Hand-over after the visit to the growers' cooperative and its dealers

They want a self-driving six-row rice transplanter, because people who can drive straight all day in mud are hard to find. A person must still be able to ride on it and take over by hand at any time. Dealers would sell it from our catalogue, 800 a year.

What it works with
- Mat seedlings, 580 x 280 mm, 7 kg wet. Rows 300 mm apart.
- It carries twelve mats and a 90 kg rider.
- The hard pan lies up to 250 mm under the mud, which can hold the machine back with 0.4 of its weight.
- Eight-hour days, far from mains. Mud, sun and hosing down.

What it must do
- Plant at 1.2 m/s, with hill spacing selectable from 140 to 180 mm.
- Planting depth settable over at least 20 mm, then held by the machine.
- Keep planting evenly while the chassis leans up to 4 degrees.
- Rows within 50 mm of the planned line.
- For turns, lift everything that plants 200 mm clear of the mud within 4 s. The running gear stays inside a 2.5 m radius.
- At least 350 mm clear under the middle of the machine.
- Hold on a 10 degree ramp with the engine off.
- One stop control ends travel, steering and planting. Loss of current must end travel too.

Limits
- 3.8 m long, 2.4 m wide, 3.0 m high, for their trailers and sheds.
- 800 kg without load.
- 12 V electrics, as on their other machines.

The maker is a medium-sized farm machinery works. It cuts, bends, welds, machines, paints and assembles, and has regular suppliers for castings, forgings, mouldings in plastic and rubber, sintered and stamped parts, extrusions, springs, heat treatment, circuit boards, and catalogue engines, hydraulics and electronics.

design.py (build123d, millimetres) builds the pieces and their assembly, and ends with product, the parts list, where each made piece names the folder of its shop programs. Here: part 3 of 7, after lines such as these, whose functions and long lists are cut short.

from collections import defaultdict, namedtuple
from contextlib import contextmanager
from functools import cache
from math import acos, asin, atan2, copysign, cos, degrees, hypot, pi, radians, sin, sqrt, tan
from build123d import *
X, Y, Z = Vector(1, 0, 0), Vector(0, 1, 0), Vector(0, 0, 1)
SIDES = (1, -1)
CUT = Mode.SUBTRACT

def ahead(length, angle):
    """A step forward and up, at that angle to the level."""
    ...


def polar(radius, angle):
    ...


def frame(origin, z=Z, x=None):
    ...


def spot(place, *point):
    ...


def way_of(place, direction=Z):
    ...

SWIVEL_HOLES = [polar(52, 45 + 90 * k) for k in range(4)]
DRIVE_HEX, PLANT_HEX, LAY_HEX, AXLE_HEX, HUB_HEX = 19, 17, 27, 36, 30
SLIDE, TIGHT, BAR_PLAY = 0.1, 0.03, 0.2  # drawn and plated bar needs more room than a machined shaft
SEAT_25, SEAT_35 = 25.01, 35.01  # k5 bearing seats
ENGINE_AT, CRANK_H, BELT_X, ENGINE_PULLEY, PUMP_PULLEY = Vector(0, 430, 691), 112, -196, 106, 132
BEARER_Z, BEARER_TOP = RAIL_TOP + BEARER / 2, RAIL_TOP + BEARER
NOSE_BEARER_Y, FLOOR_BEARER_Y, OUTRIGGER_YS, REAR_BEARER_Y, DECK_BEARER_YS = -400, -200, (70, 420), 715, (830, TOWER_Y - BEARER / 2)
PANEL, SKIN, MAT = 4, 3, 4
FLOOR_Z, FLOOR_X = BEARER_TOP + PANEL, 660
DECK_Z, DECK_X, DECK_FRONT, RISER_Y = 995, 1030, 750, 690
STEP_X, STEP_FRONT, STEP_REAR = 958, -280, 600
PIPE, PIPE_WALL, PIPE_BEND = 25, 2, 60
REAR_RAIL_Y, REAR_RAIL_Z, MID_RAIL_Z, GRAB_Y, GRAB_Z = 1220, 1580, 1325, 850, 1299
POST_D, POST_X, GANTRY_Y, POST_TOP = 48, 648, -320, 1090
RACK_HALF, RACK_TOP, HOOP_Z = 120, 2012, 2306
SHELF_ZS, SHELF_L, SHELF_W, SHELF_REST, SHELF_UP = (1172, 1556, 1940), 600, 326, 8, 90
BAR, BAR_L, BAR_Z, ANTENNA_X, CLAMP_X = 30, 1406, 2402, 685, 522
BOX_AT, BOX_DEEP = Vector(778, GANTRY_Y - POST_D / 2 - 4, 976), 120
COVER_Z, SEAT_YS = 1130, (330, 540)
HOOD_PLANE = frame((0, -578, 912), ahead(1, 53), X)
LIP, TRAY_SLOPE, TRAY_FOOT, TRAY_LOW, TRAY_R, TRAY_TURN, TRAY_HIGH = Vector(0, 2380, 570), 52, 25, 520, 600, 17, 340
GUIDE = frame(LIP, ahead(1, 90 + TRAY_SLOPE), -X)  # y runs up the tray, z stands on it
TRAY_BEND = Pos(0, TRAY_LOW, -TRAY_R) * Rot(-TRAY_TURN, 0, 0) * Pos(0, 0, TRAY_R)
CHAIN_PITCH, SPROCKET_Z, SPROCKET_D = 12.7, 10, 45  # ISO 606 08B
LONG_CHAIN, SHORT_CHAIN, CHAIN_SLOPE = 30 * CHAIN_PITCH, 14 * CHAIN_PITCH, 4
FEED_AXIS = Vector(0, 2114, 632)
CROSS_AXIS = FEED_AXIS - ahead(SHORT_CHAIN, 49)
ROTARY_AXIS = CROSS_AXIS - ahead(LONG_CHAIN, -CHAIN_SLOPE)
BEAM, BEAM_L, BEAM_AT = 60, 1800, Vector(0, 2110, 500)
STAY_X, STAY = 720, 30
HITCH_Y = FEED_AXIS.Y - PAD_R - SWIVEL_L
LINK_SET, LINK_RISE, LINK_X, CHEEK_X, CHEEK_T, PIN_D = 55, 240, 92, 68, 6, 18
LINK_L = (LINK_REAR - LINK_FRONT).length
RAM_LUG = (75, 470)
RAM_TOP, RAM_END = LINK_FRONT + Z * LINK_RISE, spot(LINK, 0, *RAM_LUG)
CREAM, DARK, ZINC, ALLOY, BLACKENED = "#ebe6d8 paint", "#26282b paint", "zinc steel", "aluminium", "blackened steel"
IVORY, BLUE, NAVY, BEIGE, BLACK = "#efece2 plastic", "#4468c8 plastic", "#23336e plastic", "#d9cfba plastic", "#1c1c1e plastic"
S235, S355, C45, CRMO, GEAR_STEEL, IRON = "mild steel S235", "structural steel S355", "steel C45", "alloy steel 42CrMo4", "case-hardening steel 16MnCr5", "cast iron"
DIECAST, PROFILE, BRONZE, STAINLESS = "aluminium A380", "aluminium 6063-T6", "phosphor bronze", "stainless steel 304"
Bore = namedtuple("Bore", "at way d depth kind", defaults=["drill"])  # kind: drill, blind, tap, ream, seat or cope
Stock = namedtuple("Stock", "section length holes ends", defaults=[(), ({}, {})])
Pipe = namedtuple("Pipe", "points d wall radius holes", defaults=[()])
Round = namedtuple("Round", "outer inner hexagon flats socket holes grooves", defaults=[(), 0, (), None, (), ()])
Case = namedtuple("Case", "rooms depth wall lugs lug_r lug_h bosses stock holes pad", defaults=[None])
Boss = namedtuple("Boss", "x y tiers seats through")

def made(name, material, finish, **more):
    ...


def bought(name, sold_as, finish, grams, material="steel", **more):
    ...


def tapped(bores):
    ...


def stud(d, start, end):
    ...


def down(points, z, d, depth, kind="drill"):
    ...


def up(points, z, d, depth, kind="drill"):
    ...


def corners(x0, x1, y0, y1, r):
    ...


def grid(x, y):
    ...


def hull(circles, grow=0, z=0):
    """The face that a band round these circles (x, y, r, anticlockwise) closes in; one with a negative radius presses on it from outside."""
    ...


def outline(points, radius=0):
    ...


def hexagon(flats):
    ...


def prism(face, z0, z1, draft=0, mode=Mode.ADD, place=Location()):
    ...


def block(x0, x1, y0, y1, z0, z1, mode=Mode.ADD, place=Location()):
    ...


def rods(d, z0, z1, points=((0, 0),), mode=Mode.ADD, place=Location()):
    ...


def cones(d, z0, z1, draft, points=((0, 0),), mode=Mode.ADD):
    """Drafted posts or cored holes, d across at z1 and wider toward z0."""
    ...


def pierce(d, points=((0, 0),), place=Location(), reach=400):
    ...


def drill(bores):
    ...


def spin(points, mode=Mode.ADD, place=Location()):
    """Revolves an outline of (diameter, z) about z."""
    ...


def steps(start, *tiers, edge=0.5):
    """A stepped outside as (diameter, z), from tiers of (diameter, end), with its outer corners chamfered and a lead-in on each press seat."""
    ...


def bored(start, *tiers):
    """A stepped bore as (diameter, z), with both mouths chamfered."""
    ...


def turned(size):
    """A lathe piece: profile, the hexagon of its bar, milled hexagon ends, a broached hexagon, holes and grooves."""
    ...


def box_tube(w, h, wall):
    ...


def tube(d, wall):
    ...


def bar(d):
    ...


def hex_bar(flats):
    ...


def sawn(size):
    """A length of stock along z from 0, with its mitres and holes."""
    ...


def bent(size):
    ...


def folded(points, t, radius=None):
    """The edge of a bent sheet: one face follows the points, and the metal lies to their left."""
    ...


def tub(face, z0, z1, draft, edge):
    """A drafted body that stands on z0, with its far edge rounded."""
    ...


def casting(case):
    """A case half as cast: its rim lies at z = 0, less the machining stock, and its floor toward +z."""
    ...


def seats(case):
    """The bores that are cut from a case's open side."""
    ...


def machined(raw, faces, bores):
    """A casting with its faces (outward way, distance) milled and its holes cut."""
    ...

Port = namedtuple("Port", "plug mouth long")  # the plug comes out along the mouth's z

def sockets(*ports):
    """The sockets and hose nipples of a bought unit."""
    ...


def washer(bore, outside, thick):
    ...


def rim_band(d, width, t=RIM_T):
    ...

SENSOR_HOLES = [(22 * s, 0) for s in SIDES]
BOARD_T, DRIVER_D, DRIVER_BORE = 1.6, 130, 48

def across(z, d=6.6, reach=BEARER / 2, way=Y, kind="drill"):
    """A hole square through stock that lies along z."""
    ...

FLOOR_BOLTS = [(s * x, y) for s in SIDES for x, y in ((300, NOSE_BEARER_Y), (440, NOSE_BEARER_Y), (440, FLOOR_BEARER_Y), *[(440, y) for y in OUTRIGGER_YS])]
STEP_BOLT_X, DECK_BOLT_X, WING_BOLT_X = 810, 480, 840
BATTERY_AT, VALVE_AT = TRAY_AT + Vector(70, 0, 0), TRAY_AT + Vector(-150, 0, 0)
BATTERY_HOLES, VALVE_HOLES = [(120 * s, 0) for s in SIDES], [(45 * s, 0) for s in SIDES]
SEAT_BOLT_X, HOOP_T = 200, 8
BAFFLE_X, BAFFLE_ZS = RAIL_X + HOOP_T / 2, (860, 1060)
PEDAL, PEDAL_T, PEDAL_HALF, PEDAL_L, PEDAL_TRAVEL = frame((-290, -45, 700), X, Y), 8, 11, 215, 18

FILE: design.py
SHELF_HEEL, SHELF_DECK, SHELF_EDGE, FRICTION_T, SHELF_CHEEK = -47, -14, 6.1, 2, 4.5
SHELF_LUG = RACK_HALF - PIPE / 2 - FRICTION_T
SHELF_HOLES = [Bore((0, (SHELF_LUG + 0.5) * s, 0), Y * -s, 8.2, 6) for s in SIDES]
SHELF_RIB, SHELF_RIB_YS = 2.8, (-91, 91)
SHELF_WINDOWS = [(78 + 91 * i, 182 * k) for i in range(3) for k in (-1, 0, 1)]


def shelf_skin(inset, below=0):
    rim = corners(SHELF_EDGE, SHELF_EDGE + SHELF_W, -SHELF_L / 2, SHELF_L / 2, 30)
    return tub(hull(rim, below * tan(radians(10)) - inset), SHELF_HEEL - below, SHELF_DECK - inset, 10, 6 - inset)


def shelf_moulding():
    with BuildPart() as shelf:
        add(shelf_skin(0))
        add(shelf_skin(SKIN, 1), mode=CUT)
        with BuildPart():
            for y in SHELF_RIB_YS:
                prism(outline([(0, 0), (SHELF_W + 10, 0), (SHELF_W + 10, SHELF_RIB), (0, SHELF_RIB)]), SHELF_DECK - 2, SHELF_HEEL + 14, 0.7, place=Pos(0, y - SHELF_RIB / 2))
            add(shelf_skin(SKIN / 2), mode=Mode.INTERSECT)
        fillet(shelf.edges(Select.NEW), SKIN / 2)
        for side in SIDES:
            with BuildPart(mode=Mode.PRIVATE) as cheek:
                middle = (SHELF_LUG - SHELF_CHEEK / 2 + 0.3) * side
                prism(hull(corners(-15, 70, middle - SHELF_CHEEK / 2 - 0.2, middle + SHELF_CHEEK / 2 + 0.2, 1.5)), SHELF_HEEL, 14, 0.6)
                prism(outline([(-20, SHELF_HEEL), (7.5, SHELF_HEEL), (13.5, -17), (18, -15), (62, -15), (8, 14), (-6, 14), (-20, 0)]), -200, 200, mode=Mode.INTERSECT, place=Location(Plane.XZ))
            add(cheek.part)
            fillet(shelf.edges(Select.NEW).filter_by_position(Axis.Z, SHELF_HEEL + 1, 0), SKIN / 2)
        extrude([Pos(x, y, SHELF_DECK - SKIN) * hull(corners(-27, 27, -66, 66, 12)) for x, y in SHELF_WINDOWS], SKIN, mode=CUT)
    return shelf.part


@made("Shelf", "PP-GF30", BEIGE)
def make_shelf():
    with BuildPart() as shelf:
        add(shelf_moulding())
        drill(SHELF_HOLES)
    return shelf.part


@bought("Friction washer", "rubber friction washer 8.2 x 22 x 2.5, squeezed to 2", "black rubber", 1, "rubber EPDM")
def make_friction_washer():
    return washer(8.2, 22, FRICTION_T + 0.5)


RIBBON_X, RIBBON_T = -372, 0.8


@bought("Ribbon", "red cloth ribbon 60 x 600", "#e8303a fabric", 12, "fabric")
def make_ribbon():
    with BuildPart() as ribbon:
        rods(PIPE + 2 * RIBBON_T, -20, 20, place=frame((0, 0, 0), X, -Z))
        rods(22, -24, 24, place=frame((0, 0, -23), X, -Z))
        prism(outline([(-18, -23), (-22, -45), (-62, -160), (-102, -285), (-36, -290), (-8, -150), (16, -50), (18, -23)]), 1, 1 + RIBBON_T, place=Location(Plane.XZ))
        prism(outline([(-18, -23), (-16, -50), (-30, -165), (26, -160), (16, -55), (38, -40), (18, -23)]), -1 - RIBBON_T, -1, place=Location(Plane.XZ))
        pierce(PIPE - 0.3, place=frame((0, 0, 0), X, -Z))
    return ribbon.part


# ==== Antenna bar, terminal and controller

CLAMP_HOLES, RECEIVER_BOLT_X, U_HALF = [(10 * s, 0) for s in SIDES], 160, 15.6
ANTENNA_BAR = Stock({**box_tube(BAR, BAR, 2), "r": 3}, BAR_L, [*[across(BAR_L / 2 + s * x, 6.6, BAR / 2) for s in SIDES for x in (CLAMP_X - 10, CLAMP_X + 10, RECEIVER_BOLT_X)],
                                                        *[across(BAR_L / 2 + s * ANTENNA_X, 10.5, BAR / 2) for s in SIDES]])


@made("Antenna bar", PROFILE, "#9aa1aa paint")
def make_antenna_bar():
    with BuildPart() as piece:
        sawn(ANTENNA_BAR)
    return piece.part


@made("Bar bracket", S235, "#474b54 paint")
def make_bar_bracket():
    top = BAR_Z - BAR / 2 - HOOP_Z - 3
    with BuildPart() as bracket:
        prism(folded([(-PIPE / 2, -28), (-PIPE / 2, top), (18, top)], 3, 3), -21, 21)
        pierce(6.6, [(0, U_HALF * s) for s in SIDES], frame((-PIPE / 2, 0, 0), -X, Z), 4)
        drill(BRACKET_HOLES)
    return bracket.part


BRACKET_HOLES = [Bore((0, BAR_Z - BAR / 2 - HOOP_Z, z), -Y, 6.6, 3) for z, _ in CLAMP_HOLES]


@made("Bar cap", S235, "#474b54 paint")
def make_bar_cap():
    with BuildPart() as cap:
        prism(hull(corners(-23, 23, -19, 19, 4)), 0, 5)
        pierce(6.6, CLAMP_HOLES)
    return cap.part


@bought("U bolt", "U-bolt pipe clip M6 for 25 mm tube", ZINC, 23, threads=[t for s in SIDES for t in stud(6, (U_HALF * s, 0, -8), (U_HALF * s, 0, -27))])
def make_u_bolt():
    with BuildPart() as bolt:
        bent(Pipe([(U_HALF * s, 0, z) for s in SIDES for z in (-27, U_HALF - 0.1)[::s]], 6, 0, U_HALF - 0.15))
    return bolt.part


@bought("Bar plug", "ribbed plug for 30 x 30 x 2 tube", "#9aa1aa plastic", 5, "LDPE")
def make_bar_plug():
    with BuildPart() as plug:
        add(tub(hull(corners(-15, 15, -15, 15, 3)), 0, 3, 0, 1.5))
        prism(hull(corners(-13, 13, -13, 13, 1.5)), -9, 0)
    return plug.part


@bought("Tube plug", "ribbed plug for 25 x 2 tube", BLACK, 3, "LDPE")
def make_tube_plug():
    with BuildPart() as plug:
        spin([(0, -9), (PIPE - 2 * PIPE_WALL + 0.2, -9), (PIPE - 2 * PIPE_WALL + 0.2, 0), (PIPE, 0), (PIPE - 3, 2), (0, 2)])
    return plug.part


ANTENNA_PORT, RECEIVER_PORT = Port("SMA", frame((0, 0, -48), -Z, X), 6), Port("M12 5", frame((100, 28, -29), -Z, X), 11)
COAX_PORTS = [Port("SMA", frame((150 * s, 28, -26), -Z, X), 8) for s in SIDES]


@bought("Satellite antenna", "helical multi-band GNSS antenna with M10 stud", "#3c3f45 plastic", 90, "ASA", threads=stud(10, (0, 0, -20), (0, 0, -43)))
def make_satellite_antenna():
    with BuildPart() as antenna:
        spin([(0, -43), (10, -43), (10, 0), (28, 0), (28, 8), (16, 12), (16, 22), (37, 24), (38, 32), (33, 100), (26, 107), (0, 108)])
        sockets(ANTENNA_PORT)
    return antenna.part


WHIP_SEAT = down([(0, 0)], 26, 8, 7, "tap")
RECEIVER_HOLES = up([(RECEIVER_BOLT_X * s, 0) for s in SIDES], BAR / 2, 6, 7, "tap")


@bought("Receiver", "dual-antenna RTK receiver with inertial unit and radio, 12 V 0.5 A, CAN", "#a6adb5 plastic", 1100, "ASA", threads=tapped(WHIP_SEAT + RECEIVER_HOLES))
def make_receiver():
    with BuildPart() as receiver:
        add(tub(hull(corners(-190, 190, -42, 42, 25)), -19, 26, 4, 8))
        for side in SIDES:
            add(Pos(76 * side, 0) * tub(hull(corners(-60, 60, -30, 30, 20)), 22, 38, 20, 5))
        block(-200, 200, -BAR / 2 - 0.3, BAR / 2 + 0.3, -20, BAR / 2, CUT)
        sockets(RECEIVER_PORT, *COAX_PORTS)
        drill(WHIP_SEAT + RECEIVER_HOLES)
    return receiver.part


@bought("Whip aerial", "UHF whip aerial 275 long with M8 base", "#3c3f45 plastic", 40, threads=stud(8, (0, 0, 0), (0, 0, -6.5)))
def make_whip_aerial():
    with BuildPart() as whip:
        spin([(0, -6.5), (8, -6.5), (8, 0), (15, 0), (14, 22), (9, 26), (11, 34), (9, 90), (5, 98), (4, 264), (8, 266), (8, 274), (0, 275)])
    return whip.part


ARM_CLAMP = Vector(-POST_X, GANTRY_Y + RACK_HALF, 1400)
TERMINAL = frame((-552, -285, 1556), Vector(*polar(1, 50), 0.25), Vector(polar(1, -40)))
TERMINAL_HOLES, TERMINAL_PORT = up([(36 * s, 0) for s in SIDES], -18, 5, 10, "tap"), Port("M12 5", frame((0, 72, 0), Y, X), 13)


@bought("Terminal", "sealed 8 inch touch terminal, 12 V 1.2 A, CAN", "#85888d plastic", 900, "PC", threads=tapped(TERMINAL_HOLES))
def make_terminal():
    with BuildPart() as terminal:
        add(tub(hull(corners(-98, 98, -64, 64, 16)), 16, -18, 8, 6))
        for x, y in grid(84, 50):  # corner bumpers
            add(tub(hull([(x, y, 16)]), 17, -20, 4, 5))
        prism(hull(corners(-84, 84, -52, 52, 3)), 15, 17, mode=CUT)
        for x in range(-54, 55, 12):  # cooling ribs
            for s in SIDES:
                block(x - 1.5, x + 1.5, 26 * s, 50 * s, -20.5, -18)
        sockets(TERMINAL_PORT)
        drill(TERMINAL_HOLES)
    return terminal.part


ARM_FOOT = frame(ARM_CLAMP, -X, Y)


@bought("Ball arm", "double ball arm with one-inch balls and a base for a U-bolt", BLACK, 420, "aluminium")
def make_ball_arm():
    plate = Pos(-ARM_CLAMP) * TERMINAL
    low, high = Vector(34, -66, 22), spot(plate, 0, 0, -56)
    with BuildPart() as arm:
        block(PIPE / 2, PIPE / 2 + 3, low.Y - 12, 24, -12, 34)
        rods(14, PIPE / 2, low.X, place=frame((0, low.Y, low.Z), X))
        rods(36, -10, (high - low).length + 14, place=frame(low, high - low))
        rods(14, -56, -22, place=plate)
        prism(hull(corners(-44, 44, -16, 16, 12)), -23, -18, place=plate)
        pierce(6.6, [(U_HALF * s, 0) for s in SIDES], frame((0, 0, 0), X, Y), 17)
        rods(5.5, -23, -18, [b.at[:2] for b in TERMINAL_HOLES], CUT, plate)
    return arm.part


BOX_ROOM = [(-62, -72, 40), (58, -72, 40), (70, 10, 40), (55, 72, 40), (-55, 72, 40), (-70, 10, 40)]
BOX_TABS = [(0, 121), (0, -121), (-119, 10)]
BOARD_W, BOARD_H, BOARD_AT, BOARD_HOLES = 160, 110, (0, 30), grid(75, 50)
BOX_HOLES = [*down(BOX_TABS, 0, 4, PANEL, "tap"), *down([(x + BOARD_AT[0], y + BOARD_AT[1]) for x, y in BOARD_HOLES], 0, 3, PANEL, "tap")]
GROMMET_XS, GROMMET_Y, GROMMET_HOLE = (-55, 0, 55), -76, 30


@made("Controller plate", S235, CREAM)
def make_controller_plate():
    with BuildPart() as plate:
        prism(outline([(-152, -105), (-20, -114), (-14, -131), (14, -131), (20, -114), (96, -114), (114, 10), (92, 114), (20, 114), (14, 131), (-14, 131), (-20, 114), (-88, 114), (-98, 92), (-152, 92)], 6), -PANEL, 0)
        pierce(GROMMET_HOLE, [(x, GROMMET_Y) for x in GROMMET_XS])
        drill(BOX_HOLES)
    return plate.part


def box_skin(inset, below=0):
    return tub(hull(BOX_ROOM, below * tan(radians(2)) - inset), -below, BOX_DEEP - inset, 2, 14 - inset)


def tabs(points, z, hole, reach=11):
    """Screw tabs at a shell's foot; the room inside the shell trims them."""
    rods(2 * reach, z, z + SKIN, points)
    pierce(hole, points, Pos(0, 0, z), SKIN)


@made("Controller cover", "ASA", "#e6e0d2 plastic")
def make_controller_cover():
    with BuildPart() as cover:
        add(box_skin(0))
        tabs(BOX_TABS, 0, 4.5, 12)
        add(box_skin(SKIN, 1), mode=CUT)
        prism(hull(corners(-52, 52, 0, 58, 4)), BOX_DEEP - 0.6, BOX_DEEP, mode=CUT)  # field for the label
    return cover.part


GASKET_T, GASKET_SET = 3, 2


@made("Controller gasket", "foam", "black rubber")
def make_controller_gasket():
    with BuildPart() as gasket:
        prism(hull(BOX_ROOM), 0, GASKET_T)
        for x, y in BOX_TABS:
            prism(hull([(x, y, 10), (0.8 * x, 0.8 * y, 10)]), 0, GASKET_T)
        prism(hull(BOX_ROOM, -7), 0, GASKET_T, mode=CUT)
        pierce(4.5, BOX_TABS)
    return gasket.part


@made("Controller board", "FR4", "green")
def make_controller_board():
    with BuildPart() as board:
        prism(hull(corners(-BOARD_W / 2, BOARD_W / 2, -BOARD_H / 2, BOARD_H / 2, 4)), 0, BOARD_T)
        pierce(3.2, BOARD_HOLES)
    return board.part


def grommet(bore):
    with BuildPart() as ring:
        spin([(bore, -7), (29, -7), (32, -PANEL), (GROMMET_HOLE, -PANEL), (GROMMET_HOLE, 0), (35, 0), (35, 2), (bore, 2)])
    return ring.part


@bought("Cable grommet", "slit sealing grommet 6 x 30 x 4", "black rubber", 8, "rubber EPDM")
def make_cable_grommet():
    return grommet(6.2)


@bought("Loom grommet", "slit sealing grommet for 15 to 18 mm, 30 x 4", "black rubber", 6, "rubber EPDM")
def make_loom_grommet():
    return grommet(15)


STOP_PORT, LAMP_PORT = Port("Superseal 2", frame((0, 0, -40), -Z, X), 0), Port("Superseal 2", frame((0, 0, 0), -Z, X), 0)
SENSOR_PORT, TANK_PORT = Port("M8 3", frame((*polar(23, 50), 13), Vector(polar(1, 50)), Z), 10), Port("fitting", frame((-48, 114, 22), Y, X), 12)


@bought("Stop button", "emergency stop button, two normally closed contacts 5 A, snaps into a 22 mm hole", "#e8303a plastic", 50, "PA6")
def make_stop_button():
    with BuildPart() as button:
        spin([(0, -40), (22, -40), (22, -9), (23, -PANEL), (22, -PANEL), (22, 0), (29, 0), (29, 8), (18, 10), (18, 22), (36, 24), (34, 34), (0, 38)])
        sockets(STOP_PORT)
    return button.part


MAGNET_R, MAGNET_T = 75, 3.5


@bought("Lift sensor", "contactless Hall travel sensor 70 mm, 5 V 20 mA", BLACK, 60, "PBT-GF30")
def make_lift_sensor():
    with BuildPart() as sensor:
        add(make_angle_sensor())
        block(-7, 7, -38, 38, 0, 18)
    return sensor.part


@bought("Lift magnet", "nickel-plated NdFeB disc magnet 12 x 3.5", "nickel", 3)
def make_lift_magnet():
    with BuildPart() as magnet:
        rods(12, -MAGNET_T, 0)
    return magnet.part


@made("Magnet arm", S235, DARK)
def make_magnet_arm():
    with BuildPart() as arm:
        prism(hull(corners(-12, 12, -MAGNET_R - 10, -LINK_H / 2, 2)), 0, 3)
    return arm.part


@bought("Angle sensor", "contactless Hall angle sensor 5 V 20 mA", BLACK, 45, "PBT-GF30")
def make_angle_sensor():
    with BuildPart() as sensor:
        prism(hull([(x, y, 7) for x, y in SENSOR_HOLES]), 0, 4)
        rods(30, 0, 18)
        sockets(SENSOR_PORT)
        pierce(5.5, SENSOR_HOLES)
    return sensor.part

# ==== Floor, decks, engine cover and seat

SKIRT_Z, SKIRT_END, FLOOR_END = 698, -285, 735
FLOOR_NOSE = [(0, -222, 400), (435, -435, 100), (435, 200, 100), (-435, 200, 100), (-435, -435, 100)]
BONNET_Y, BONNET_NOSE, BONNET_TAIL, BONNET_HALF, BONNET_H = -190, 400, 200, 214, 497
BONNET_TABS = [(s * x, y) for s in SIDES for x, y in ((221, -140), (199, -350))]
COVER_TABS = [(319 * s, y) for s in SIDES for y in (200, 500)]
HOSE_CLIPS, CLIP_DROP = [(-48, -90), (-48, 124)], 10
TANK_AT, TANK_HOLES = Vector(0, -395, FLOOR_Z), [(128 * s, 45) for s in SIDES]


def floor_skin(inset, below=0):
    return tub(hull(FLOOR_NOSE, below * tan(radians(8)) - inset), SKIRT_Z - below, FLOOR_Z - inset, 8, 18 - inset)


@made("Floor", "PP", IVORY)
def make_floor():
    with BuildPart() as floor:
        add(floor_skin(0))
        add(floor_skin(PANEL, 1), mode=CUT)
        split(bisect_by=Plane((0, SKIRT_END, BEARER_TOP), z_dir=(0, -1, 0.5)))
        prism(hull(corners(-FLOOR_X, FLOOR_X, SKIRT_END, FLOOR_END, 20)), BEARER_TOP, FLOOR_Z)
        for y0, y1 in zip((FLOOR_BEARER_Y, *OUTRIGGER_YS), (*OUTRIGGER_YS, REAR_BEARER_Y)):
            extrude([Pos(s * x, 0, BEARER_TOP) * -outline([(-1.5, y0 + 24), (1.5, y0 + 24), (1.5, y1 - 24), (-1.5, y1 - 24)]) for s in SIDES for x in (330, 410, 490, 570, 650)], 28, taper=1)  # ribs
        prism(hull(corners(-270, 270, 135, 670, 30)), BEARER_TOP, FLOOR_Z, mode=CUT)  # engine bay
        prism(hull(corners(-70, 70, -305, -130, 40)), BEARER_TOP, FLOOR_Z, mode=CUT)  # column and leads
        prism(hull(corners(-11, 11, -45, 44, 4)), BEARER_TOP, FLOOR_Z, mode=CUT, place=Pos(PEDAL.position.X, PEDAL.position.Y))  # brake pedal
        pierce(6.6, FLOOR_BOLTS + BONNET_TABS + COVER_TABS + HOSE_CLIPS + [(x, y + TANK_AT.Y) for x, y in TANK_HOLES], Pos(0, 0, FLOOR_Z), PANEL)
    return floor.part


def tread(face, thick, slots, bolts):
    with BuildPart() as plate:
        prism(face, -thick / 2, thick / 2)
        extrude([hull([(x0, y, 5), (x1, y, 5)]) for x0, x1, y in slots], thick, both=True, mode=CUT)
        pierce(8, bolts)
    return plate.part


TREAD = 10


@made("Front mat", "rubber EPDM", "#5a72b8 rubber")
def make_front_mat():
    return tread(outline([(112, -562), (490, -490), (496, -170), (240, -170), (228, -340)], 18), MAT, [(270, 460, y) for y in (-460, -430, -360, -325, -290, -255)], FLOOR_BOLTS[:3])


@made("Floor mat", "rubber EPDM", "#5a72b8 rubber")
def make_floor_mat():
    return tread(outline([(240, 5), (315, 5), (315, -75), (500, -75), (500, 520), (345, 520), (345, 95), (240, 95)], 18), MAT, [(375, 470, y) for y in range(0, 500, 45) if min(abs(y - b) for b in OUTRIGGER_YS) > 22], FLOOR_BOLTS[3:5])


@made("Step tread", "PP", BLUE)
def make_step_tread():
    bearers = (FLOOR_BEARER_Y, *OUTRIGGER_YS)
    return tread(hull(corners(FLOOR_X + 18, STEP_X - 2, STEP_FRONT + 2, STEP_REAR - 2, 45)), TREAD, [(720, 910, y) for y in range(-240, 570, 50) if min(abs(y - b) for b in bearers) > 22], [(STEP_BOLT_X, y) for y in bearers])


@made("Deck tread", "PP", BLUE)
def make_deck_tread():
    return tread(hull(corners(FLOOR_X, DECK_X - 18, DECK_FRONT + 2, REAR_RAIL_Y, 35)), TREAD, [(705, 970, y) for y in range(880, 1110, 45)], [(WING_BOLT_X, y) for y in DECK_BEARER_YS])


@made("Deck mat", "rubber EPDM", "#5a72b8 rubber")
def make_deck_mat():
    face = Face(hull(corners(-620, 620, RISER_Y + 35, REAR_RAIL_Y - 35, 30)).outer_wire(), [(HATCH * hull(HATCH_RIM, 1)).outer_wire()])
    return tread(face, MAT, [(x - 140, x + 140, y) for x in (-410, 410) for y in range(880, 1110, 75)], [(DECK_BOLT_X * s, y) for s in SIDES for y in DECK_BEARER_YS])


HATCH, HATCH_RIM, HATCH_SCREWS = Pos(BATTERY_AT.X, BATTERY_AT.Y), corners(-172, 172, -160, 160, 40), [(157 * s, 0) for s in SIDES]  # over the battery and its fuse
WELL_THREAD = down([(0, 0)], 0, 5, 15, "tap")


@made("Battery hatch", "aluminium 5052-H32", "#5a72b8 paint")
def make_battery_hatch():
    with BuildPart() as hatch:
        prism(hull(HATCH_RIM), 0, MAT)
        pierce(5.5, HATCH_SCREWS)
        pierce(20, [(0, 110)])
    return hatch.part


@bought("Well nut", "closed-end rubber well nut M5 with brass thread", "black rubber", 3, "rubber EPDM", threads=tapped(WELL_THREAD))
def make_well_nut():
    with BuildPart() as nut:
        spin([(0, -19), (9.3, -19), (9.3, -9), (11, -PANEL), (9.5, -PANEL), (9.5, -1), (14, -1), (14, 0), (0, 0)])
        drill(WELL_THREAD)
    return nut.part


DECK_TOP, SEAM_Z, DECK_DRAFT = DECK_Z + 15, 858, 4
DECK_RIVET = frame((419, RISER_Y + 3 + 121 * tan(radians(DECK_DRAFT)), FLOOR_Z + 121), ahead(1, DECK_DRAFT), X)
DECK_HOLES = [Bore(DECK_RIVET.position, -way_of(DECK_RIVET), 6.6, 5)]


def stepped_skin(rim, top, draft, edge, inset, below):
    """A body that stands on the floor, and the ledge that runs round it up to the seam."""
    grow = below * tan(radians(draft)) - inset
    return tub(hull(rim, grow), FLOOR_Z - below, top - inset, draft, edge - inset), tub(hull(rim, grow + 3), FLOOR_Z - below, SEAM_Z - inset, draft, 0)


def deck_skin(inset, below=0):
    body, ledge = stepped_skin(corners(-655, 655, RISER_Y + 3, REAR_RAIL_Y + 10, 40), DECK_TOP, DECK_DRAFT, 10, inset, below)
    return body + ledge


def rear_deck_moulding():
    bolts = [(DECK_BOLT_X * s, y) for s in SIDES for y in DECK_BEARER_YS]
    with BuildPart() as deck:
        add(deck_skin(0))
        add(deck_skin(PANEL, 1), mode=CUT)
        prism(outline([(745, FLOOR_Z - 5), (1300, FLOOR_Z - 5), (1300, DECK_Z), (800, DECK_Z)]), -700, 700, mode=CUT, place=Location(Plane.YZ))  # wheel arches
        cones(13, DECK_TOP - 1, DECK_Z, 1.5, bolts)
        extrude([Pos(x, 0, DECK_TOP - 1) * -outline([(-1.5, 730), (1.5, 730), (1.5, 1190), (-1.5, 1190)]) for x in range(-550, 551, 100)], DECK_TOP - 1 - DECK_Z, taper=1)  # ribs
        cones(6.6, DECK_Z - 1, DECK_TOP + 1, 1, bolts, CUT)
        prism(hull(HATCH_RIM, -32), DECK_Z - 1, DECK_TOP, mode=CUT, place=HATCH)
        pierce(9.5, HATCH_SCREWS, HATCH * Pos(0, 0, DECK_TOP), PANEL)
        rods(15, DECK_TOP - 1, DECK_TOP, HATCH_SCREWS, CUT, HATCH)
    return deck.part


@made("Rear deck", "PP", IVORY)
def make_rear_deck():
    with BuildPart() as deck:
        add(rear_deck_moulding())
        drill(DECK_HOLES)
    return deck.part


@bought("Trim rivet", "push-in trim rivet 6.6 x 4, head 18", "#8c8e92 plastic", 1, "PA6")
def make_trim_rivet():
    with BuildPart() as rivet:
        spin([(0, 3), (10, 3), (18, 1), (18, 0), (6.6, 0), (6.6, -PANEL), (7.6, -PANEL), (5, -PANEL - 4), (0, -PANEL - 4)])
    return rivet.part


COVER_FRONT, COVER_HALF, COVER_DRAFT, VENT_H = 110, 305, 5, 178
POD_FRONT, POD_DRAFT, POD_Z, POD_COVER_H, POD_SCREWS = 560, 3, 1076, 145, [(-37, -66), (34, 66)]
POD_BLEND_X = -190  # the blend round the pod's root ends here, behind the cover
GRILLE = frame((0, COVER_FRONT + VENT_H * tan(radians(COVER_DRAFT)), FLOOR_Z + VENT_H), ahead(1, COVER_DRAFT), X)
POD_FACE = frame((-353, POD_FRONT + POD_COVER_H * tan(radians(POD_DRAFT)), FLOOR_Z + POD_COVER_H), ahead(1, POD_DRAFT), X)
GRILLE_SCREWS, STOP_AT = [(191 * s, 12) for s in SIDES], Vector(-345, 622, POD_Z)


def on_cover_side(s, y, height):
    lean = tan(radians(COVER_DRAFT))
    return frame(((COVER_HALF - height * lean) * s, y, FLOOR_Z + height), Vector(s, 0, lean), Y)


INTAKE, INTAKE_SCREWS = on_cover_side(1, 370, VENT_H), grid(167, 70)
COVER_RIVET = on_cover_side(-1, 497, 168)
COVER_WINDOWS = [(GRILLE, corners(-174, 174, -36, 36, 8)), (INTAKE, corners(-155, 155, -92, 92, 8)), (POD_FACE, corners(-38, 38, -55, 55, 8))]  # air comes in on the left, and leaves at the front and through the floor
COVER_HOLES = [Bore(spot(place, *p), -way_of(place), 6.6, 5) for place, points in ((GRILLE, GRILLE_SCREWS), (INTAKE, INTAKE_SCREWS), (POD_FACE, POD_SCREWS), (COVER_RIVET, [(0, 0)])) for p in points]


def cover_window(place, rim, out=10):
    """The room of a side core, which draws level."""
    way = Vector(way_of(place).X, way_of(place).Y).normalized()
    return Solid.extrude(place * hull(rim, z=-PANEL), way * (PANEL + out))


def cover_skin(inset, below=0):
    pod, pod_ledge = stepped_skin(corners(-445, -150, POD_FRONT, RISER_Y - 5, 36), POD_Z, POD_DRAFT, 12, inset, below)
    body, ledge = stepped_skin(corners(-COVER_HALF, COVER_HALF, COVER_FRONT, RISER_Y - 4, 72), COVER_Z, COVER_DRAFT, 32, inset, below)
    with BuildPart() as foot:
        add(ledge)
        add(pod_ledge)
        fillet(foot.edges(Select.NEW).sort_by(Axis.Y)[0], PANEL / 2 + inset)
    with BuildPart() as skin:
        for solid in (body, pod):
            add(solid.split(Plane.YZ.offset(POD_BLEND_X), Keep.BOTTOM))
        fillet(skin.edges(Select.NEW).sort_by(Axis.Y)[0], PANEL / 2 + inset)
        add([body, pod, foot.part])
    return skin.part


def engine_cover_moulding():
    with BuildPart() as cover:
        add(cover_skin(0))
        tabs(COVER_TABS, FLOOR_Z, 6.6, 15)
        add(cover_skin(PANEL, 1), mode=CUT)
        pierce(9, [(SEAT_BOLT_X * s, y) for s in SIDES for y in SEAT_YS], Pos(0, 0, COVER_Z), 6)
        pierce(22, place=Pos(STOP_AT), reach=6)
        for span in ((225, SEAT_YS[0] - 20), (SEAT_YS[0] + 20, 615)):  # to air cleaner, plugs and dipstick, under the seat
            prism(hull(corners(-160, 160, *span, 30)), COVER_Z - PANEL, COVER_Z, mode=CUT)
        add([cover_window(*window) for window in COVER_WINDOWS], mode=CUT)
    return cover.part


@made("Engine cover", "PP-GF30", IVORY)
def make_engine_cover():
    with BuildPart() as cover:
        add(engine_cover_moulding())
        drill(COVER_HOLES)
    return cover.part


@made("Grille", S235, "#39465e paint")
def make_grille():
    with BuildPart() as grille:
        prism(hull(corners(-204, 204, -46, 46, 12)), 0, 1.5)
        extrude([hull([(x - 50, y, 5), (x + 50, y, 5)]) for x in (-116, 0, 116) for y in range(-28, 29, 14)], 2, mode=CUT)
        pierce(6.6, GRILLE_SCREWS)
    return grille.part


@made("Pod cover", S235, CREAM)
def make_pod_cover():
    with BuildPart() as lid:
        prism(hull(corners(-49, 46, -78, 78, 6)), 0, 1.5)
        pierce(6.6, POD_SCREWS)
    return lid.part


@made("Intake screen", S235, CREAM)
def make_intake_screen():
    with BuildPart() as screen:
        prism(hull(corners(-180, 180, -104, 104, 12)), 0, 1.5)
        extrude([hull([(x - 44, y, 5), (x + 44, y, 5)]) for x in (-104, 0, 104) for y in range(-84, 85, 14)], 2, mode=CUT)
        pierce(6.6, INTAKE_SCREWS)
    return screen.part


DUCT_AT, DUCT_D, DUCT_L, DUCT_T = (sum(SEAT_YS) / 2, ENGINE_AT.Z + 195), 166, 45, 1.5  # the fan draws only from the room behind the screen


@made("Air baffle", S235, DARK)
def make_air_baffle():
    with BuildPart() as baffle:
        prism(outline([(145, 835), (310, 835), (310, BEARER_TOP + 1), (660, BEARER_TOP + 1), (660, 960), (646, 1102), (150, 1102)], 6), 0, DUCT_T)
        pierce(DUCT_D - 2 * DUCT_T, [DUCT_AT])
        pierce(6.6, [(y, z) for y in SEAT_YS for z in BAFFLE_ZS])
    return baffle.part


@made("Air duct", S235, DARK)
def make_air_duct():
    return rim_band(DUCT_D, DUCT_L, DUCT_T)


SEAT_Z, SEAT_TOP, SEAT_LEAN = COVER_Z + 28, 1452, 8
SEAT_PIVOT, SEAT_TIP, SEAT_CHEEK, SEAT_T = Vector(0, 235, COVER_Z + 46), 65.5, 220, 3  # the seat tips forward
SEAT_EAR = sum(SEAT_YS) / 2 - SEAT_PIVOT.Y


@made("Seat bracket", S355, DARK)
def make_seat_bracket():
    with BuildPart() as bracket:
        leg = SEAT_CHEEK + FRICTION_T + SEAT_T
        prism(folded([(SEAT_BOLT_X - 18, 0), (leg, 0), (leg, 58)], SEAT_T, SEAT_T), -SEAT_EAR - 32, SEAT_EAR + 32)
        prism(outline([(s * u, v) for s in SIDES for u, v in ((SEAT_EAR - 110, 26), (SEAT_EAR - 15, 59))[::s]]), leg - 5, leg + 1, mode=CUT, place=frame((0, 0, 0), X, -Z))
        pierce(8.2, [(SEAT_EAR * s, SEAT_PIVOT.Z - COVER_Z) for s in SIDES], frame((0, 0, 0), X, -Z))
        pierce(9, [(SEAT_BOLT_X, y - sum(SEAT_YS) / 2) for y in SEAT_YS], frame((0, 0, 0), Y, X), 4)
    return bracket.part


@made("Seat base", S355, DARK)
def make_seat_base():
    with BuildPart() as base:
        (y, z), low = (SEAT_PIVOT.Y, SEAT_PIVOT.Z), SEAT_Z - SEAT_T
        prism(folded([(-SEAT_CHEEK, z + 13), (-SEAT_CHEEK, low), (SEAT_CHEEK, low), (SEAT_CHEEK, z + 13)], SEAT_T, SEAT_T), -630, 12 - y, place=Location(Plane.XZ))
        for x in (-SEAT_CHEEK, SEAT_CHEEK - SEAT_T):  # these horns stop it when it is open
            prism(hull([(y - 42, z + 6, 7), (y, z + 6, 7)]), x, x + SEAT_T, place=Location(Plane.YZ))
        pierce(8.2, [(y, z)], Location(Plane.YZ))
    return base.part


@made("Seat pan", S355, DARK)
def make_seat_pan():
    with BuildPart() as pan:
        prism(folded([(270, SEAT_Z), (622, SEAT_Z), (662, SEAT_Z + 45), (692, SEAT_TOP - 40)], 4, 8), -100, 100, place=Location(Plane.YZ))  # inside the foam
    return pan.part


@bought("Seat buffer", "rubber buffer 30 x 22 with an M8 stud", "black rubber", 35, threads=stud(8, (0, 0, 0), (0, 0, -16)))
def make_seat_buffer():
    with BuildPart() as buffer:
        rods(30, 0, SEAT_Z - COVER_Z - 2 * SEAT_T)
        rods(8, -16, 0)
    return buffer.part


def seat_skin(inset, above=0):
    return tub(hull(corners(-238, 238, 170, 715, 135), above * tan(radians(SEAT_LEAN)) - inset), SEAT_TOP + above, SEAT_Z + inset, SEAT_LEAN, 40 - inset)


@made("Seat", "foam", "#5b5e66 plastic")
def make_seat():
    with BuildPart() as seat:
        add(seat_skin(0))
        add(tub(hull(corners(-204, 204, 40, 676, 110)), SEAT_TOP + 1, SEAT_Z + 58, SEAT_LEAN + 2, 50), mode=CUT)
        prism(outline([(100, SEAT_Z + 30), (300, SEAT_Z + 82), (520, SEAT_Z + 95), (600, SEAT_TOP - 30), (720, SEAT_TOP - 2), (720, 1500), (100, 1500)], [0, 200, 90, 60, 0, 0, 0]), -300, 300, mode=CUT, place=Location(Plane.YZ))
        add(make_seat_pan(), mode=CUT)
    return seat.part


# ==== Bonnet


@cache
def bonnet_skin(inset):
    """The pointed dome of bonnet and console, lofted through level sections from under the floor."""
    sections = []
    for rise in (-0.06, 0.08, 0.22, 0.36, 0.5, 0.62, 0.73, 0.82, 0.89, 0.94, 0.972, 0.99, 0.998):
        h = max(rise, 0)
        lean, full = 1 - 0.05 * rise, (1 - h**5) ** (1 / 3)
        nose, tail, half = (BONNET_NOSE - inset) * (1 - 0.03 * rise) * (1 - h**2.1) ** (1 / 1.9), (BONNET_TAIL - inset) * lean * full, (BONNET_HALF - inset) * lean * full
        points = []
        for k in range(24):
            u, v = sin(k * pi / 12), cos(k * pi / 12)
            n = 2.7 if v > 0 else 1.75
            reach = (abs(u) ** n + abs(v) ** n) ** (-1 / n)
            points.append(Vector(half * u * reach, BONNET_Y + (tail if v > 0 else nose) * v * reach, FLOOR_Z + (BONNET_H - inset) * rise))
        sections.append(Wire([Edge.make_spline(points, periodic=True, parameters=list(range(25)))]))
    return Solid.make_loft(sections)


def under_hood(inset, foot):
    return bonnet_skin(inset).split(Plane(HOOD_PLANE).offset(-inset), Keep.BOTTOM).split(Plane.XY.offset(foot))


HOOD_STUDS, LAMP_AT, LAMP_SCREWS = [(0, 38), (72, 560), (-72, 560)], (92, 215), [(0, 30), (0, -30)]
STUD_SEAT = 1.5
CREASE, CREASE_H = [(17, 30), (36, 250), (68, 545)], 1.5
LENS = [(36, 82), (118, 168), (166, 300), (160, 395), (56, 218)]
LAMP_WINDOW = [(52, 120), (108, 178), (150, 300), (148, 345), (66, 212)]
WINDOW_BEVEL = 2  # the windows end in a land under the lenses
HOOD_GATE_Y, GATE_POCKET, GATE_SINK = 416, 14, 0.8  # the rim seats on the bonnet, so its gate is sunk


def bonnet_moulding():
    with BuildPart() as bonnet:
        add(under_hood(0, FLOOR_Z))
        tabs(BONNET_TABS, FLOOR_Z, 6.6, 14)
        add(under_hood(SKIN, FLOOR_Z - 1), mode=CUT)
        prism(hull(corners(-52, 52, -455, -200, 45)), 900, 1300, mode=CUT)  # way to the filler cap
        prism(hull([(0, -64, 23), (0, -46, 23)]), 1150, 1300, mode=CUT)
    return bonnet.part


@made("Bonnet", "PP", IVORY)
def make_bonnet():
    with BuildPart() as bonnet:
        add(bonnet_moulding())
        drill(LEDGE_HOLES)
    return bonnet.part


LEDGE_HOLES = [Bore(spot(HOOD_PLANE, *p), -way_of(HOOD_PLANE), d, SKIN + 0.5) for d, points in (
    (9, HOOD_STUDS), (4.5, [(LAMP_AT[0] * s, LAMP_AT[1] + y) for s in SIDES for _, y in LAMP_SCREWS]), (24, [(LAMP_AT[0] * s, LAMP_AT[1]) for s in SIDES])) for p in points]


def over_bonnet(inset, foot):
    return (HOOD_PLANE.inverse() * bonnet_skin(inset)).split(Plane.XY.offset(foot))


def hood_notch():
    """The pocket for the gate, across the rim."""
    top = hull(corners(0, 2 * BONNET_HALF, HOOD_GATE_Y - GATE_POCKET / 2, HOOD_GATE_Y + GATE_POCKET / 2, 2))
    return Solid.extrude_taper(Pos(0, 0, -1) * top, Z * (1 + GATE_SINK), 30)


@made("Hood", "ASA", BLUE)
def make_hood():
    with BuildPart() as hood:
        add(over_bonnet(0, 0))
        with BuildPart():
            add(over_bonnet(-CREASE_H, 0))
            prism(outline([*CREASE, *[(-x, y) for x, y in CREASE[::-1]]], [8, 800, 12, 12, 800, 8]), 1, 200, mode=Mode.INTERSECT)
        with BuildPart(mode=CUT):
            add(over_bonnet(SKIN, -1))
            cones(7, 70, STUD_SEAT, 0.6, HOOD_STUDS, CUT)
        cones(2.5, -1, 14, 0.6, HOOD_STUDS, CUT)
        for side in SIDES:
            prism(outline([(x * side, y) for x, y in LAMP_WINDOW], 4), 1, 200, mode=CUT)
        outside = max(hood.faces().filter_by(GeomType.BSPLINE), key=lambda face: face.bounding_box().size.X)
        chamfer(outside.inner_wires().edges(), WINDOW_BEVEL)
        add(hood_notch(), mode=CUT)
    return hood.part


@bought("Hood stud", "ball stud with a 3.5 mm thread for plastics", ZINC, 2, threads=[{"male": True, "d": 3.5, "pitch": -1.3, "from": Vector(), "to": Z * 10}])
def make_hood_stud():
    with BuildPart() as ball:
        spin([(0, -13), (3, -13), (5.6, -9.5), (5.6, -8.5), (4, -7), (4, 0), (3.5, 0), (3.5, 8), (1, 10), (0, 10)])
    return ball.part


@bought("Hood grommet", "rubber grommet 4 x 9 x 3 for a ball stud", "black rubber", 1, "rubber EPDM")
def make_hood_grommet():
    with BuildPart() as ring:
        spin([(4, -5.5), (8.5, -5.5), (10.6, -SKIN), (9, -SKIN), (9, 0), (12, 0), (12, STUD_SEAT), (4, STUD_SEAT)])
    return ring.part


def lens(side):
    with BuildPart() as glass:
        add(over_bonnet(-2.6, 0))
        add(over_bonnet(-0.2, -1), mode=CUT)
        prism(outline([(x * side, y) for x, y in LENS], 6), 1, 200, mode=Mode.INTERSECT)
    return glass.part


@made("Left lens", "PC", "#e9f1f5 plastic")
def make_left_lens():
    return lens(1)


@made("Right lens", "PC", "#e9f1f5 plastic")
def make_right_lens():
    return lens(-1)


@bought("Head lamp", "sealed LED lamp module 12 V 6 W", ALLOY, 90, "aluminium")
def make_head_lamp():
    with BuildPart() as lamp:
        prism(hull([(x, y, 8) for x, y in LAMP_SCREWS]), 0, 3)
        add(tub(hull([(0, 0, 22)]), 0, 26, 0, 12))
        sockets(LAMP_PORT)
        pierce(4.5, LAMP_SCREWS)
    return lamp.part


@bought("Fuel tank", "petrol tank 8 l with cap and tap", "#d8d4c4 plastic", 1400, "HDPE")
def make_fuel_tank():
    with BuildPart() as tank:
        add(tub(hull([(0, -85, 80), (95, 60, 45), (-95, 60, 45)]), 0, 260, 3, 15))
        split(bisect_by=Plane(Pos(-TANK_AT) * HOOD_PLANE).offset(-50), keep=Keep.BOTTOM)
        rods(44, 150, 290, [(0, 30)])
        rods(62, 290, 308, [(0, 30)])
        rods(30, 0, 6, TANK_HOLES)
        rods(26, 6, 300, TANK_HOLES, CUT)
        pierce(6.6, TANK_HOLES)
        sockets(TANK_PORT)
    return tank.part


@bought("Hose clip", "push-in clip for 10 mm hose", BLACK, 2, "PA6")
def make_hose_clip():
    with BuildPart() as clip:
        spin([(0, -4), (12, -4), (12, 0), (6.6, 0), (6.6, PANEL), (7.6, PANEL), (5, PANEL + 4), (0, PANEL + 4)])
        rods(14, -5, 5, place=frame((0, 0, -CLIP_DROP), Y))
        pierce(10, place=frame((0, 0, -CLIP_DROP), Y))
    return clip.part


# ==== Lift linkage

LINK_W, LINK_H, LINK_OVER, EYE_L, LINK_PLATES = 30, 50, 28, 33.6, (130, 520)
LINK_BAR = Stock(box_tube(LINK_W, LINK_H, 2.5), round(LINK_L) + 2 * LINK_OVER, [across(LINK_OVER + z, 25, LINK_W / 2, X) for z in (0, LINK_L)])
LINK_EYE = Round(steps(-EYE_L / 2, (24.9, EYE_L / 2)), bored(-EYE_L / 2, (PIN_D, EYE_L / 2)))
LINK_GAP = LINK_X - LINK_W / 2
LINK_BRACE = Stock(box_tube(30, 30, 2), 2 * LINK_GAP)


def headed_pin(grip):
    """A pivot pin that grips this length between its head and a DIN 6799 12 clip."""
    return Round(steps(-grip - 5, (PIN_D - 0.22, 0), (26, 4)), grooves=[(12, -grip - 1.4, -grip)])


SHORT_GRIP, LONG_GRIP, RAM_GRIP = LINK_X + EYE_L / 2 - CHEEK_X + 1.2, 2 * LINK_X + EYE_L + 1.4, 2 * LINK_GAP + 0.4
SHORT_PIN, LONG_PIN, RAM_PIN = headed_pin(SHORT_GRIP), headed_pin(LONG_GRIP), headed_pin(RAM_GRIP)
SHAFT_BUSH = Round(steps(-13, (36.08, 0), (44, 3)), bored(-13, (30.15, 3)))
JOURNAL_PIN, JOURNAL_END, JOURNAL_PLAY, JOINTED_L = 8, 13, 0.4, round(LINK_L) + 15
JOINTED_FROM, JOINTED_PINS = (LINK_L - JOINTED_L) / 2, (LINK_PLATES[0] - 3 - JOURNAL_PIN, LINK_PLATES[1] + 3 + JOURNAL_PIN)
JOINTED_SHAFT = Stock(hex_bar(PLANT_HEX), JOINTED_L, [across(z - JOINTED_FROM, 5, PLANT_HEX / 2, kind="ream") for z in JOINTED_PINS])
SHAFT_JOURNAL = Round(steps(-14, (29.84, 3 + JOURNAL_PLAY), (38, JOURNAL_END)), bored(-14, (PLANT_HEX - 0.5, JOURNAL_END)), socket=(PLANT_HEX - TIGHT, -14, JOURNAL_END), holes=[across(JOURNAL_PIN, 5, 19, kind="ream")])
SHAFT_GUARD, END_GUARD = Stock(tube(50, 1.5), LINK_PLATES[1] - LINK_PLATES[0] - 6), Stock(tube(50, 1.5), 88, [across(JOURNAL_PIN, 8, 25)])


@made("Link bar", S235, DARK)
def make_link_bar():
    with BuildPart() as piece:
        sawn(LINK_BAR)
    return piece.part


@made("Shaft guard", S235, DARK)
def make_shaft_guard():
    with BuildPart() as guard:
        sawn(SHAFT_GUARD)
    return guard.part


@made("End guard", S235, DARK)
def make_end_guard():
    with BuildPart() as guard:
        sawn(END_GUARD)
    return guard.part


@made("Link eye", S235, DARK)
def make_link_eye():
    with BuildPart() as eye:
        turned(LINK_EYE)
    return eye.part


@made("Link brace", S235, DARK)
def make_link_brace():
    with BuildPart() as brace:
        sawn(LINK_BRACE)
    return brace.part


@made("Short pin", C45, ZINC)
def make_short_pin():
    with BuildPart() as pin:
        turned(SHORT_PIN)
    return pin.part


@made("Long pin", C45, ZINC)
def make_long_pin():
    with BuildPart() as pin:
        turned(LONG_PIN)
    return pin.part


@made("Ram pin", C45, ZINC)
def make_ram_pin():
    with BuildPart() as pin:
        turned(RAM_PIN)
    return pin.part


@made("Shaft bush", BRONZE, "bronze")
def make_shaft_bush():
    with BuildPart() as bush:
        turned(SHAFT_BUSH)
    return bush.part


@made("Jointed shaft", CRMO, ZINC)
def make_jointed_shaft():
    with BuildPart() as shaft:
        sawn(JOINTED_SHAFT)
    return shaft.part


@made("Shaft journal", C45, BLACKENED)
def make_shaft_journal():
    with BuildPart() as journal:
        turned(SHAFT_JOURNAL)
    return journal.part


BUSH_SEAT = down([(0, 0)], 3, 36, 6, "seat")


@made("Link plate", S235, DARK)
def make_link_plate():
    with BuildPart() as plate:
        prism(hull(corners(-LINK_GAP, LINK_GAP, -28, 28, 3)), -3, 3)
        drill(BUSH_SEAT)
    return plate.part


LUG_HOLE = down([(0, RAM_LUG[0])], 4, PIN_D, 8, "ream")


@made("Ram lug", S235, DARK)
def make_ram_lug():
    with BuildPart() as lug:
        prism(hull([(-38, -14, 6), (38, -14, 6), (0, RAM_LUG[0], 24)]), -4, 4)
        drill(LUG_HOLE)
    return lug.part


PIVOT_HOLES = [Bore(((CHEEK_X + CHEEK_T) * s, LINK_SET, z), X * -s, PIN_D, CHEEK_T, "ream") for s in SIDES for z in (0, LINK_RISE)]
LIFT_SENSOR = frame((CHEEK_X + CHEEK_T, 50, LINK_RISE - MAGNET_R), X, Z)
TOWER_HOLES = [*PIVOT_HOLES, *[Bore(spot(LIFT_SENSOR, *p), -X, 5, CHEEK_T, "tap") for p in SENSOR_HOLES]]
TOWER_SEAT = [Bore((0, 0, 0), Y, 36, CHEEK_T, "seat")]
ROLL, ROLL_STOP_D = 5, 16
ROLL_STOP_R = FEED_AXIS.Z - BEAM_AT.Z


def channel(z0, z1):
    """The upright that carries both link pivots: its web lies on y = 0 and its cheeks point to +y."""
    half = CHEEK_X + CHEEK_T
    prism(folded([(-half, LINK_SET + 30), (-half, 0), (half, 0), (half, LINK_SET + 30)], CHEEK_T), z0, z1)


@made("Tower", S355, DARK)
def make_tower():
    with BuildPart() as tower:
        channel(-45, LINK_RISE + 45)
        prism(hull(corners(-44, 44, -32, 32, 20)), -10, 10, mode=CUT, place=frame((0, 0, 165), Y, X))  # for the ram's hose
        drill(TOWER_HOLES + TOWER_SEAT)
    return tower.part


@made("Hitch", S355, DARK)
def make_hitch():
    web, hook = frame((0, 0, 0), -Y, X), spot(STAYS, 0, 0, SPRING_Z)
    with BuildPart() as hitch:
        channel(-ROLL_STOP_R - 34, LINK_RISE + 95)
        pierce(50, place=web, reach=10)
        pierce(9, SWIVEL_HOLES, web, 10)
        pierce(ROLL_STOP_D + 4 * ROLL_STOP_R * sin(radians(ROLL / 2)) + 0.1, [(0, -ROLL_STOP_R)], web, 10)
        pierce(6.6, place=frame((0, HITCH_Y - hook.Y, hook.Z - FEED_AXIS.Z), X))
        drill(PIVOT_HOLES)
    return hitch.part


CV_UNIT = "fixed tripod constant-velocity joint with gaiter, 120 N m, 40 degrees"
CUP_R = 36


@bought("Joint cup", CV_UNIT, BLACKENED, 620)
def make_joint_cup():
    with BuildPart() as cup:
        Sphere(CUP_R, rotation=(0, 0, 60))
        rods(30, -56, -26)
        spin([(0, -18), (40, -18), (40, 10), (80, 37), (0, 37)], CUT)
        for k in range(3):
            prism(outline([(10, -24), (29, -24), (29, 30), (10, 30)], [0, 14, 0, 0]), -8.7, 8.7, mode=CUT, place=Rot(0, 0, 120 * k) * Location(Plane.XZ))
            for s in SIDES:  # crowned tracks
                prism(outline([(9 * s, -5), (7.6 * s, 0), (9 * s, 5)][::-s]), 19, 30, place=Rot(0, 0, 120 * k) * Location(Plane.YZ))
        prism(hexagon(DRIVE_HEX - TIGHT), -56, -29.8, mode=CUT)
    return cup.part


@bought("Joint spider", CV_UNIT, "steel", 75)
def make_joint_spider():
    with BuildPart() as spider:
        spin([(0, -8), (25, -8), (30, 0), (25, 8), (0, 8)])
        for k in range(3):
            spin([(0, 10), (8, 10), (8, 17), (12, 18), (14, 21), (14, 23), (12, 26), (0, 27)], place=frame((0, 0, 0), Vector(polar(1, 120 * k)), Z))
        prism(hexagon(PLANT_HEX - TIGHT), -8, 8, mode=CUT)
    return spider.part


@bought("Joint gaiter", "ball gaiter for a 72 mm joint", "black rubber", 30, "rubber NBR")
def make_joint_gaiter():
    with BuildPart() as gaiter:
        Sphere(CUP_R + 2.5)
        rods(26, 0, CUP_R + 14)
        Sphere(CUP_R + 0.1, mode=CUT)
        split(bisect_by=Plane.XY)
        prism(hexagon(PLANT_HEX - 0.3), 0, CUP_R + 14, mode=CUT)
    return gaiter.part


RAM_UNIT = "hydraulic cylinder 50/25 x 210, 90 bar, with trunnion tubes and gas accumulator"
RAM_L, RAM_BARREL, PISTON_AT, RAM_TRAVEL = (RAM_END - RAM_TOP).length, 310, 170, (-115.5, 94.5)
RAM = frame(RAM_TOP, RAM_END - RAM_TOP, -X)
RAM_PORT = Port("fitting", frame((22, -28, 120), -Z, X), RAM_BARREL - 145)
VALVE_PLUG, VALVE_PORTS = Port("Deutsch 4", frame((0, -84, 56), -Y, X), 5), [Port("fitting", frame((46 * s, y, 24), X * s, Y), 15) for s, y in ((-1, 14), (-1, -14), (1, -14))]


def trunnion(z):
    rods(34, 1.2 - CHEEK_X, CHEEK_X - 1.2, place=frame((0, 0, z), X))
    pierce(PIN_D, place=frame((0, 0, z), X))


@bought("Ram barrel", RAM_UNIT, DARK, 4600)
def make_ram_barrel():
    with BuildPart() as barrel:
        spin([(0, 0), (30, 0), (30, 26), (60, 30), (60, RAM_BARREL), (0, RAM_BARREL)])
        rods(22, 0, 50, place=frame((0, 0, RAM_BARREL - 30), Y))
        with Locations((0, 78, RAM_BARREL - 30)):
            Sphere(40)
        sockets(RAM_PORT)
        floor, gland = PISTON_AT - 12 + RAM_TRAVEL[0], PISTON_AT + 12 + RAM_TRAVEL[1]
        spin([(0, floor), (50, floor), (50, gland), (25.1, gland), (25.1, RAM_BARREL), (0, RAM_BARREL)], CUT)
        trunnion(0)
    return barrel.part


@bought("Ram rod", RAM_UNIT, "chrome", 2300)
def make_ram_rod():
    with BuildPart() as rod:
        rods(49.9, PISTON_AT - 12, PISTON_AT + 12)
        rods(25, PISTON_AT, RAM_L)
        trunnion(RAM_L)
    return rod.part


@bought("Lift valve", "open-centre 3/3 solenoid valve with check and relief valve, two coils 12 V 2 A", "#55585c paint", 2200)
def make_lift_valve():
    with BuildPart() as valve:
        block(-55, 55, -25, 25, 0, 8)
        block(-32, 32, -25, 25, 8, 80)
        rods(40, -80, 80, place=frame((0, 0, 56), Y))
        sockets(VALVE_PLUG, *VALVE_PORTS)
        pierce(6.6, VALVE_HOLES, reach=9)
    return valve.part


# ==== Planter frame

RUNNER = TRAY_BEND * Pos(0, TRAY_HIGH - 110, -SKIN)
STAY_TOP = spot(GUIDE * RUNNER, 0, 0, -24 - STAY / 2)
STAY_FOOT = BEAM_AT + Z * BEAM / 2
STAY_END = STAY_TOP - way_of(GUIDE * RUNNER, Y) * STAY / 2
STAY_SLOPE = degrees(atan2((STAY_END - STAY_FOOT).Z, (STAY_FOOT - STAY_END).Y))
STAYS = frame(STAY_FOOT, STAY_END - STAY_FOOT, X)  # z runs up the stays, y toward the tray
SHOE_X, GATE_X, GATE_Z, SPRING_Z = 600, -300, 330, 482
BEAM_TUBE = Stock(box_tube(BEAM, BEAM, 2.5), BEAM_L)
STAY_TUBE = Stock(box_tube(STAY, 20, 2), (STAY_END - STAY_FOOT).length, [across(SPRING_Z, 6.6, STAY / 2, X)], ends=({"bevel": STAY_SLOPE - 90}, {"bevel": STAY_SLOPE - TRAY_SLOPE + TRAY_TURN}))
STAY_BAR = Stock(box_tube(STAY, STAY, 2), 2 * STAY_X + 120, [across(STAY_X + 60 + SHOE_X * s, reach=STAY / 2) for s in SIDES])
GATE_BAR = Stock(box_tube(20, 20, 2), 2 * STAY_X - STAY)
ROLL_STOP = Stock(bar(ROLL_STOP_D), round(BEAM_AT.Y - BEAM / 2 - HITCH_Y) + 16)
SHOE = Stock({"type": "polygon", "outline": [(-10, 0), (10, 0), (10, 18), (-10, 18)]}, 80, [Bore((0, 0, 40), Y, 6, 18, "tap")])


@made("Beam", S235, CREAM)
def make_beam():
    with BuildPart() as beam:
        sawn(BEAM_TUBE)
    return beam.part


@made("Stay", S235, CREAM)
def make_stay():
    with BuildPart() as stay:
        sawn(STAY_TUBE)
    return stay.part


@made("Stay bar", S235, CREAM)
def make_stay_bar():
    with BuildPart() as piece:
        sawn(STAY_BAR)
    return piece.part


@made("Gate bar", S235, CREAM)
def make_gate_bar():
    with BuildPart() as piece:
        sawn(GATE_BAR)
    return piece.part


@made("Roll stop", S235, CREAM)
def make_roll_stop():
    with BuildPart() as stop:
        sawn(ROLL_STOP)
    return stop.part


@made("Shoe", "acetal (POM)", "white plastic")
def make_shoe():
    with BuildPart() as shoe:
        sawn(SHOE)
    return shoe.part


FLAP_X, FLAP_Y, FLAP_W = 800, 1925, 280


@made("Mud guard", S235, "#c9c6ba paint")
def make_mud_guard():
    top = BEAM_AT.Z + BEAM / 2
    with BuildPart() as guard:
        prism(folded([(FLAP_Y, 470), (FLAP_Y, 655), (2020, 655), (BEAM_AT.Y + 15, 590), (BEAM_AT.Y + 15, top)], 2), -FLAP_W / 2, FLAP_W / 2)
        for side in SIDES:
            prism(outline([(side * 95, 469), (side * 141, 469), (side * 141, 535)]), -FLAP_Y - 5, 5 - FLAP_Y, mode=CUT, place=frame((0, 0, 0), -X, Z))
            block(1965, 2200, top - 1, 700, side * 55, side * FLAP_W, CUT)
    return guard.part


MARKER_BOOM = Pipe([(0, 0, 0), (0, 0, 170), (0, -520, 500)], 12, 0, 40)


@made("Marker boom", S235, CREAM)
def make_marker_boom():
    with BuildPart() as boom:
        bent(MARKER_BOOM)
    return boom.part


EYE_REACH, EYE_SHANK = 25.5, 40
ROLL_SPRING = dict(wire=5.5, outer=30, active_coils=88, free_length=545, fitted_length=STAY_X - STAY / 2 - CHEEK_X - CHEEK_T - 2 * EYE_REACH)


@bought("Eye bolt", "collared eye bolt M6 x 40", ZINC, 22, threads=stud(6, (0, 0, 0), (0, 0, -EYE_SHANK)))
def make_eye_bolt():
    with BuildPart() as bolt:
        spin([(0, -EYE_SHANK), (6, -EYE_SHANK), (6, 0), (14, 0), (14, 3), (7, 6), (0, 6)])
        with Locations(frame((0, 0, 13), Y)):
            Torus(7, 2.5)
    return bolt.part


def coil(size):
    return washer(size["outer"] - 2 * size["wire"], size["outer"], size["fitted_length"])


@made("Roll spring", "spring steel", ZINC)
def make_roll_spring():
    return coil(ROLL_SPRING)


# ==== Chain cases: two like halves face each other

CHAIN_LUG, CHAIN_BEARING, SPROCKET_END, SUN_SEAT, SUN_HEX, FEED_CASE_X = 22, 19, 40, 60, 26, -129


def chain_lugs(length, side):
    return [(x, 38 * side) for x in ((35, length / 2, length - 35) if length > 200 else (40, length - 40))]


def chain_dowels(length):
    return [(-38, 0), (length + 38, 0)]


def chain_half(length, sun):
    seats = [(47, CHAIN_BEARING + 12), (40, SPROCKET_END - 1)]
    plain = lambda x: Boss(x, 0, [(55, SPROCKET_END + 1.5)], seats, (30, "drill"))
    last = Boss(length, 0, [(55, SPROCKET_END + 4), (39, SUN_SEAT)], [seats[0], (40, SPROCKET_END + 1), (SUN_HEX - 0.5, SUN_SEAT - 1.5)], (SUN_HEX - 0.5, "seat")) if sun else plain(length)
    return Case([(0, 0, 30), (length, 0, 30)], CHAIN_BEARING, 3, chain_lugs(length, 1) + chain_lugs(length, -1) + chain_dowels(length), 6.5, CHAIN_LUG, [plain(0), last], 0.6,
                [*up(chain_lugs(length, 1), 0, 6.6, CHAIN_LUG), *up(chain_lugs(length, -1), 0, 6, CHAIN_LUG, "tap"), *up(chain_dowels(length), 0, 6, CHAIN_LUG, "ream")])


CHAIN_CASE, FEED_CASE, RIM_FACE = chain_half(LONG_CHAIN, True), chain_half(SHORT_CHAIN, False), [(-Z, 0)]
SUN_SOCKET = (SUN_HEX - TIGHT, SPROCKET_END + 1, SUN_SEAT)

CHAIN_FRAME, FEED_FRAME = frame(CROSS_AXIS, X, ROTARY_AXIS - CROSS_AXIS), frame(CROSS_AXIS, -X, FEED_AXIS - CROSS_AXIS)


@made("Chain case", DIECAST, ALLOY)
def make_chain_case():
    with BuildPart() as piece:
        machined(casting(CHAIN_CASE), RIM_FACE, seats(CHAIN_CASE) + CHAIN_CASE.holes)
        prism(hexagon(SUN_SOCKET[0]), *SUN_SOCKET[1:], mode=CUT, place=Pos(LONG_CHAIN, 0))
    return piece.part


@made("Feed chain case", DIECAST, ALLOY)
def make_feed_chain_case():
    with BuildPart() as piece:
        machined(casting(FEED_CASE), RIM_FACE, seats(FEED_CASE) + FEED_CASE.holes)
    return piece.part


SPROCKET_R = CHAIN_PITCH / 2 / sin(pi / SPROCKET_Z)
SPROCKET = Round(steps(-SPROCKET_END, (SEAT_25, -CHAIN_BEARING), (30, -3.5), (SPROCKET_D, 3.5), (30, CHAIN_BEARING), (SEAT_25, SPROCKET_END)), bored(-SPROCKET_END, (PLANT_HEX - 0.5, SPROCKET_END)),
                 socket=(PLANT_HEX + SLIDE, -SPROCKET_END, SPROCKET_END), grooves=[(25.5, -12, -3.5), (25.5, 3.5, 12)])  # ISO 606 leaves the hub 26 beside the teeth


def roller_gap():
    return hull([(SPROCKET_R, 0, 4.4), (SPROCKET_R + 10, 0, 7.4)])
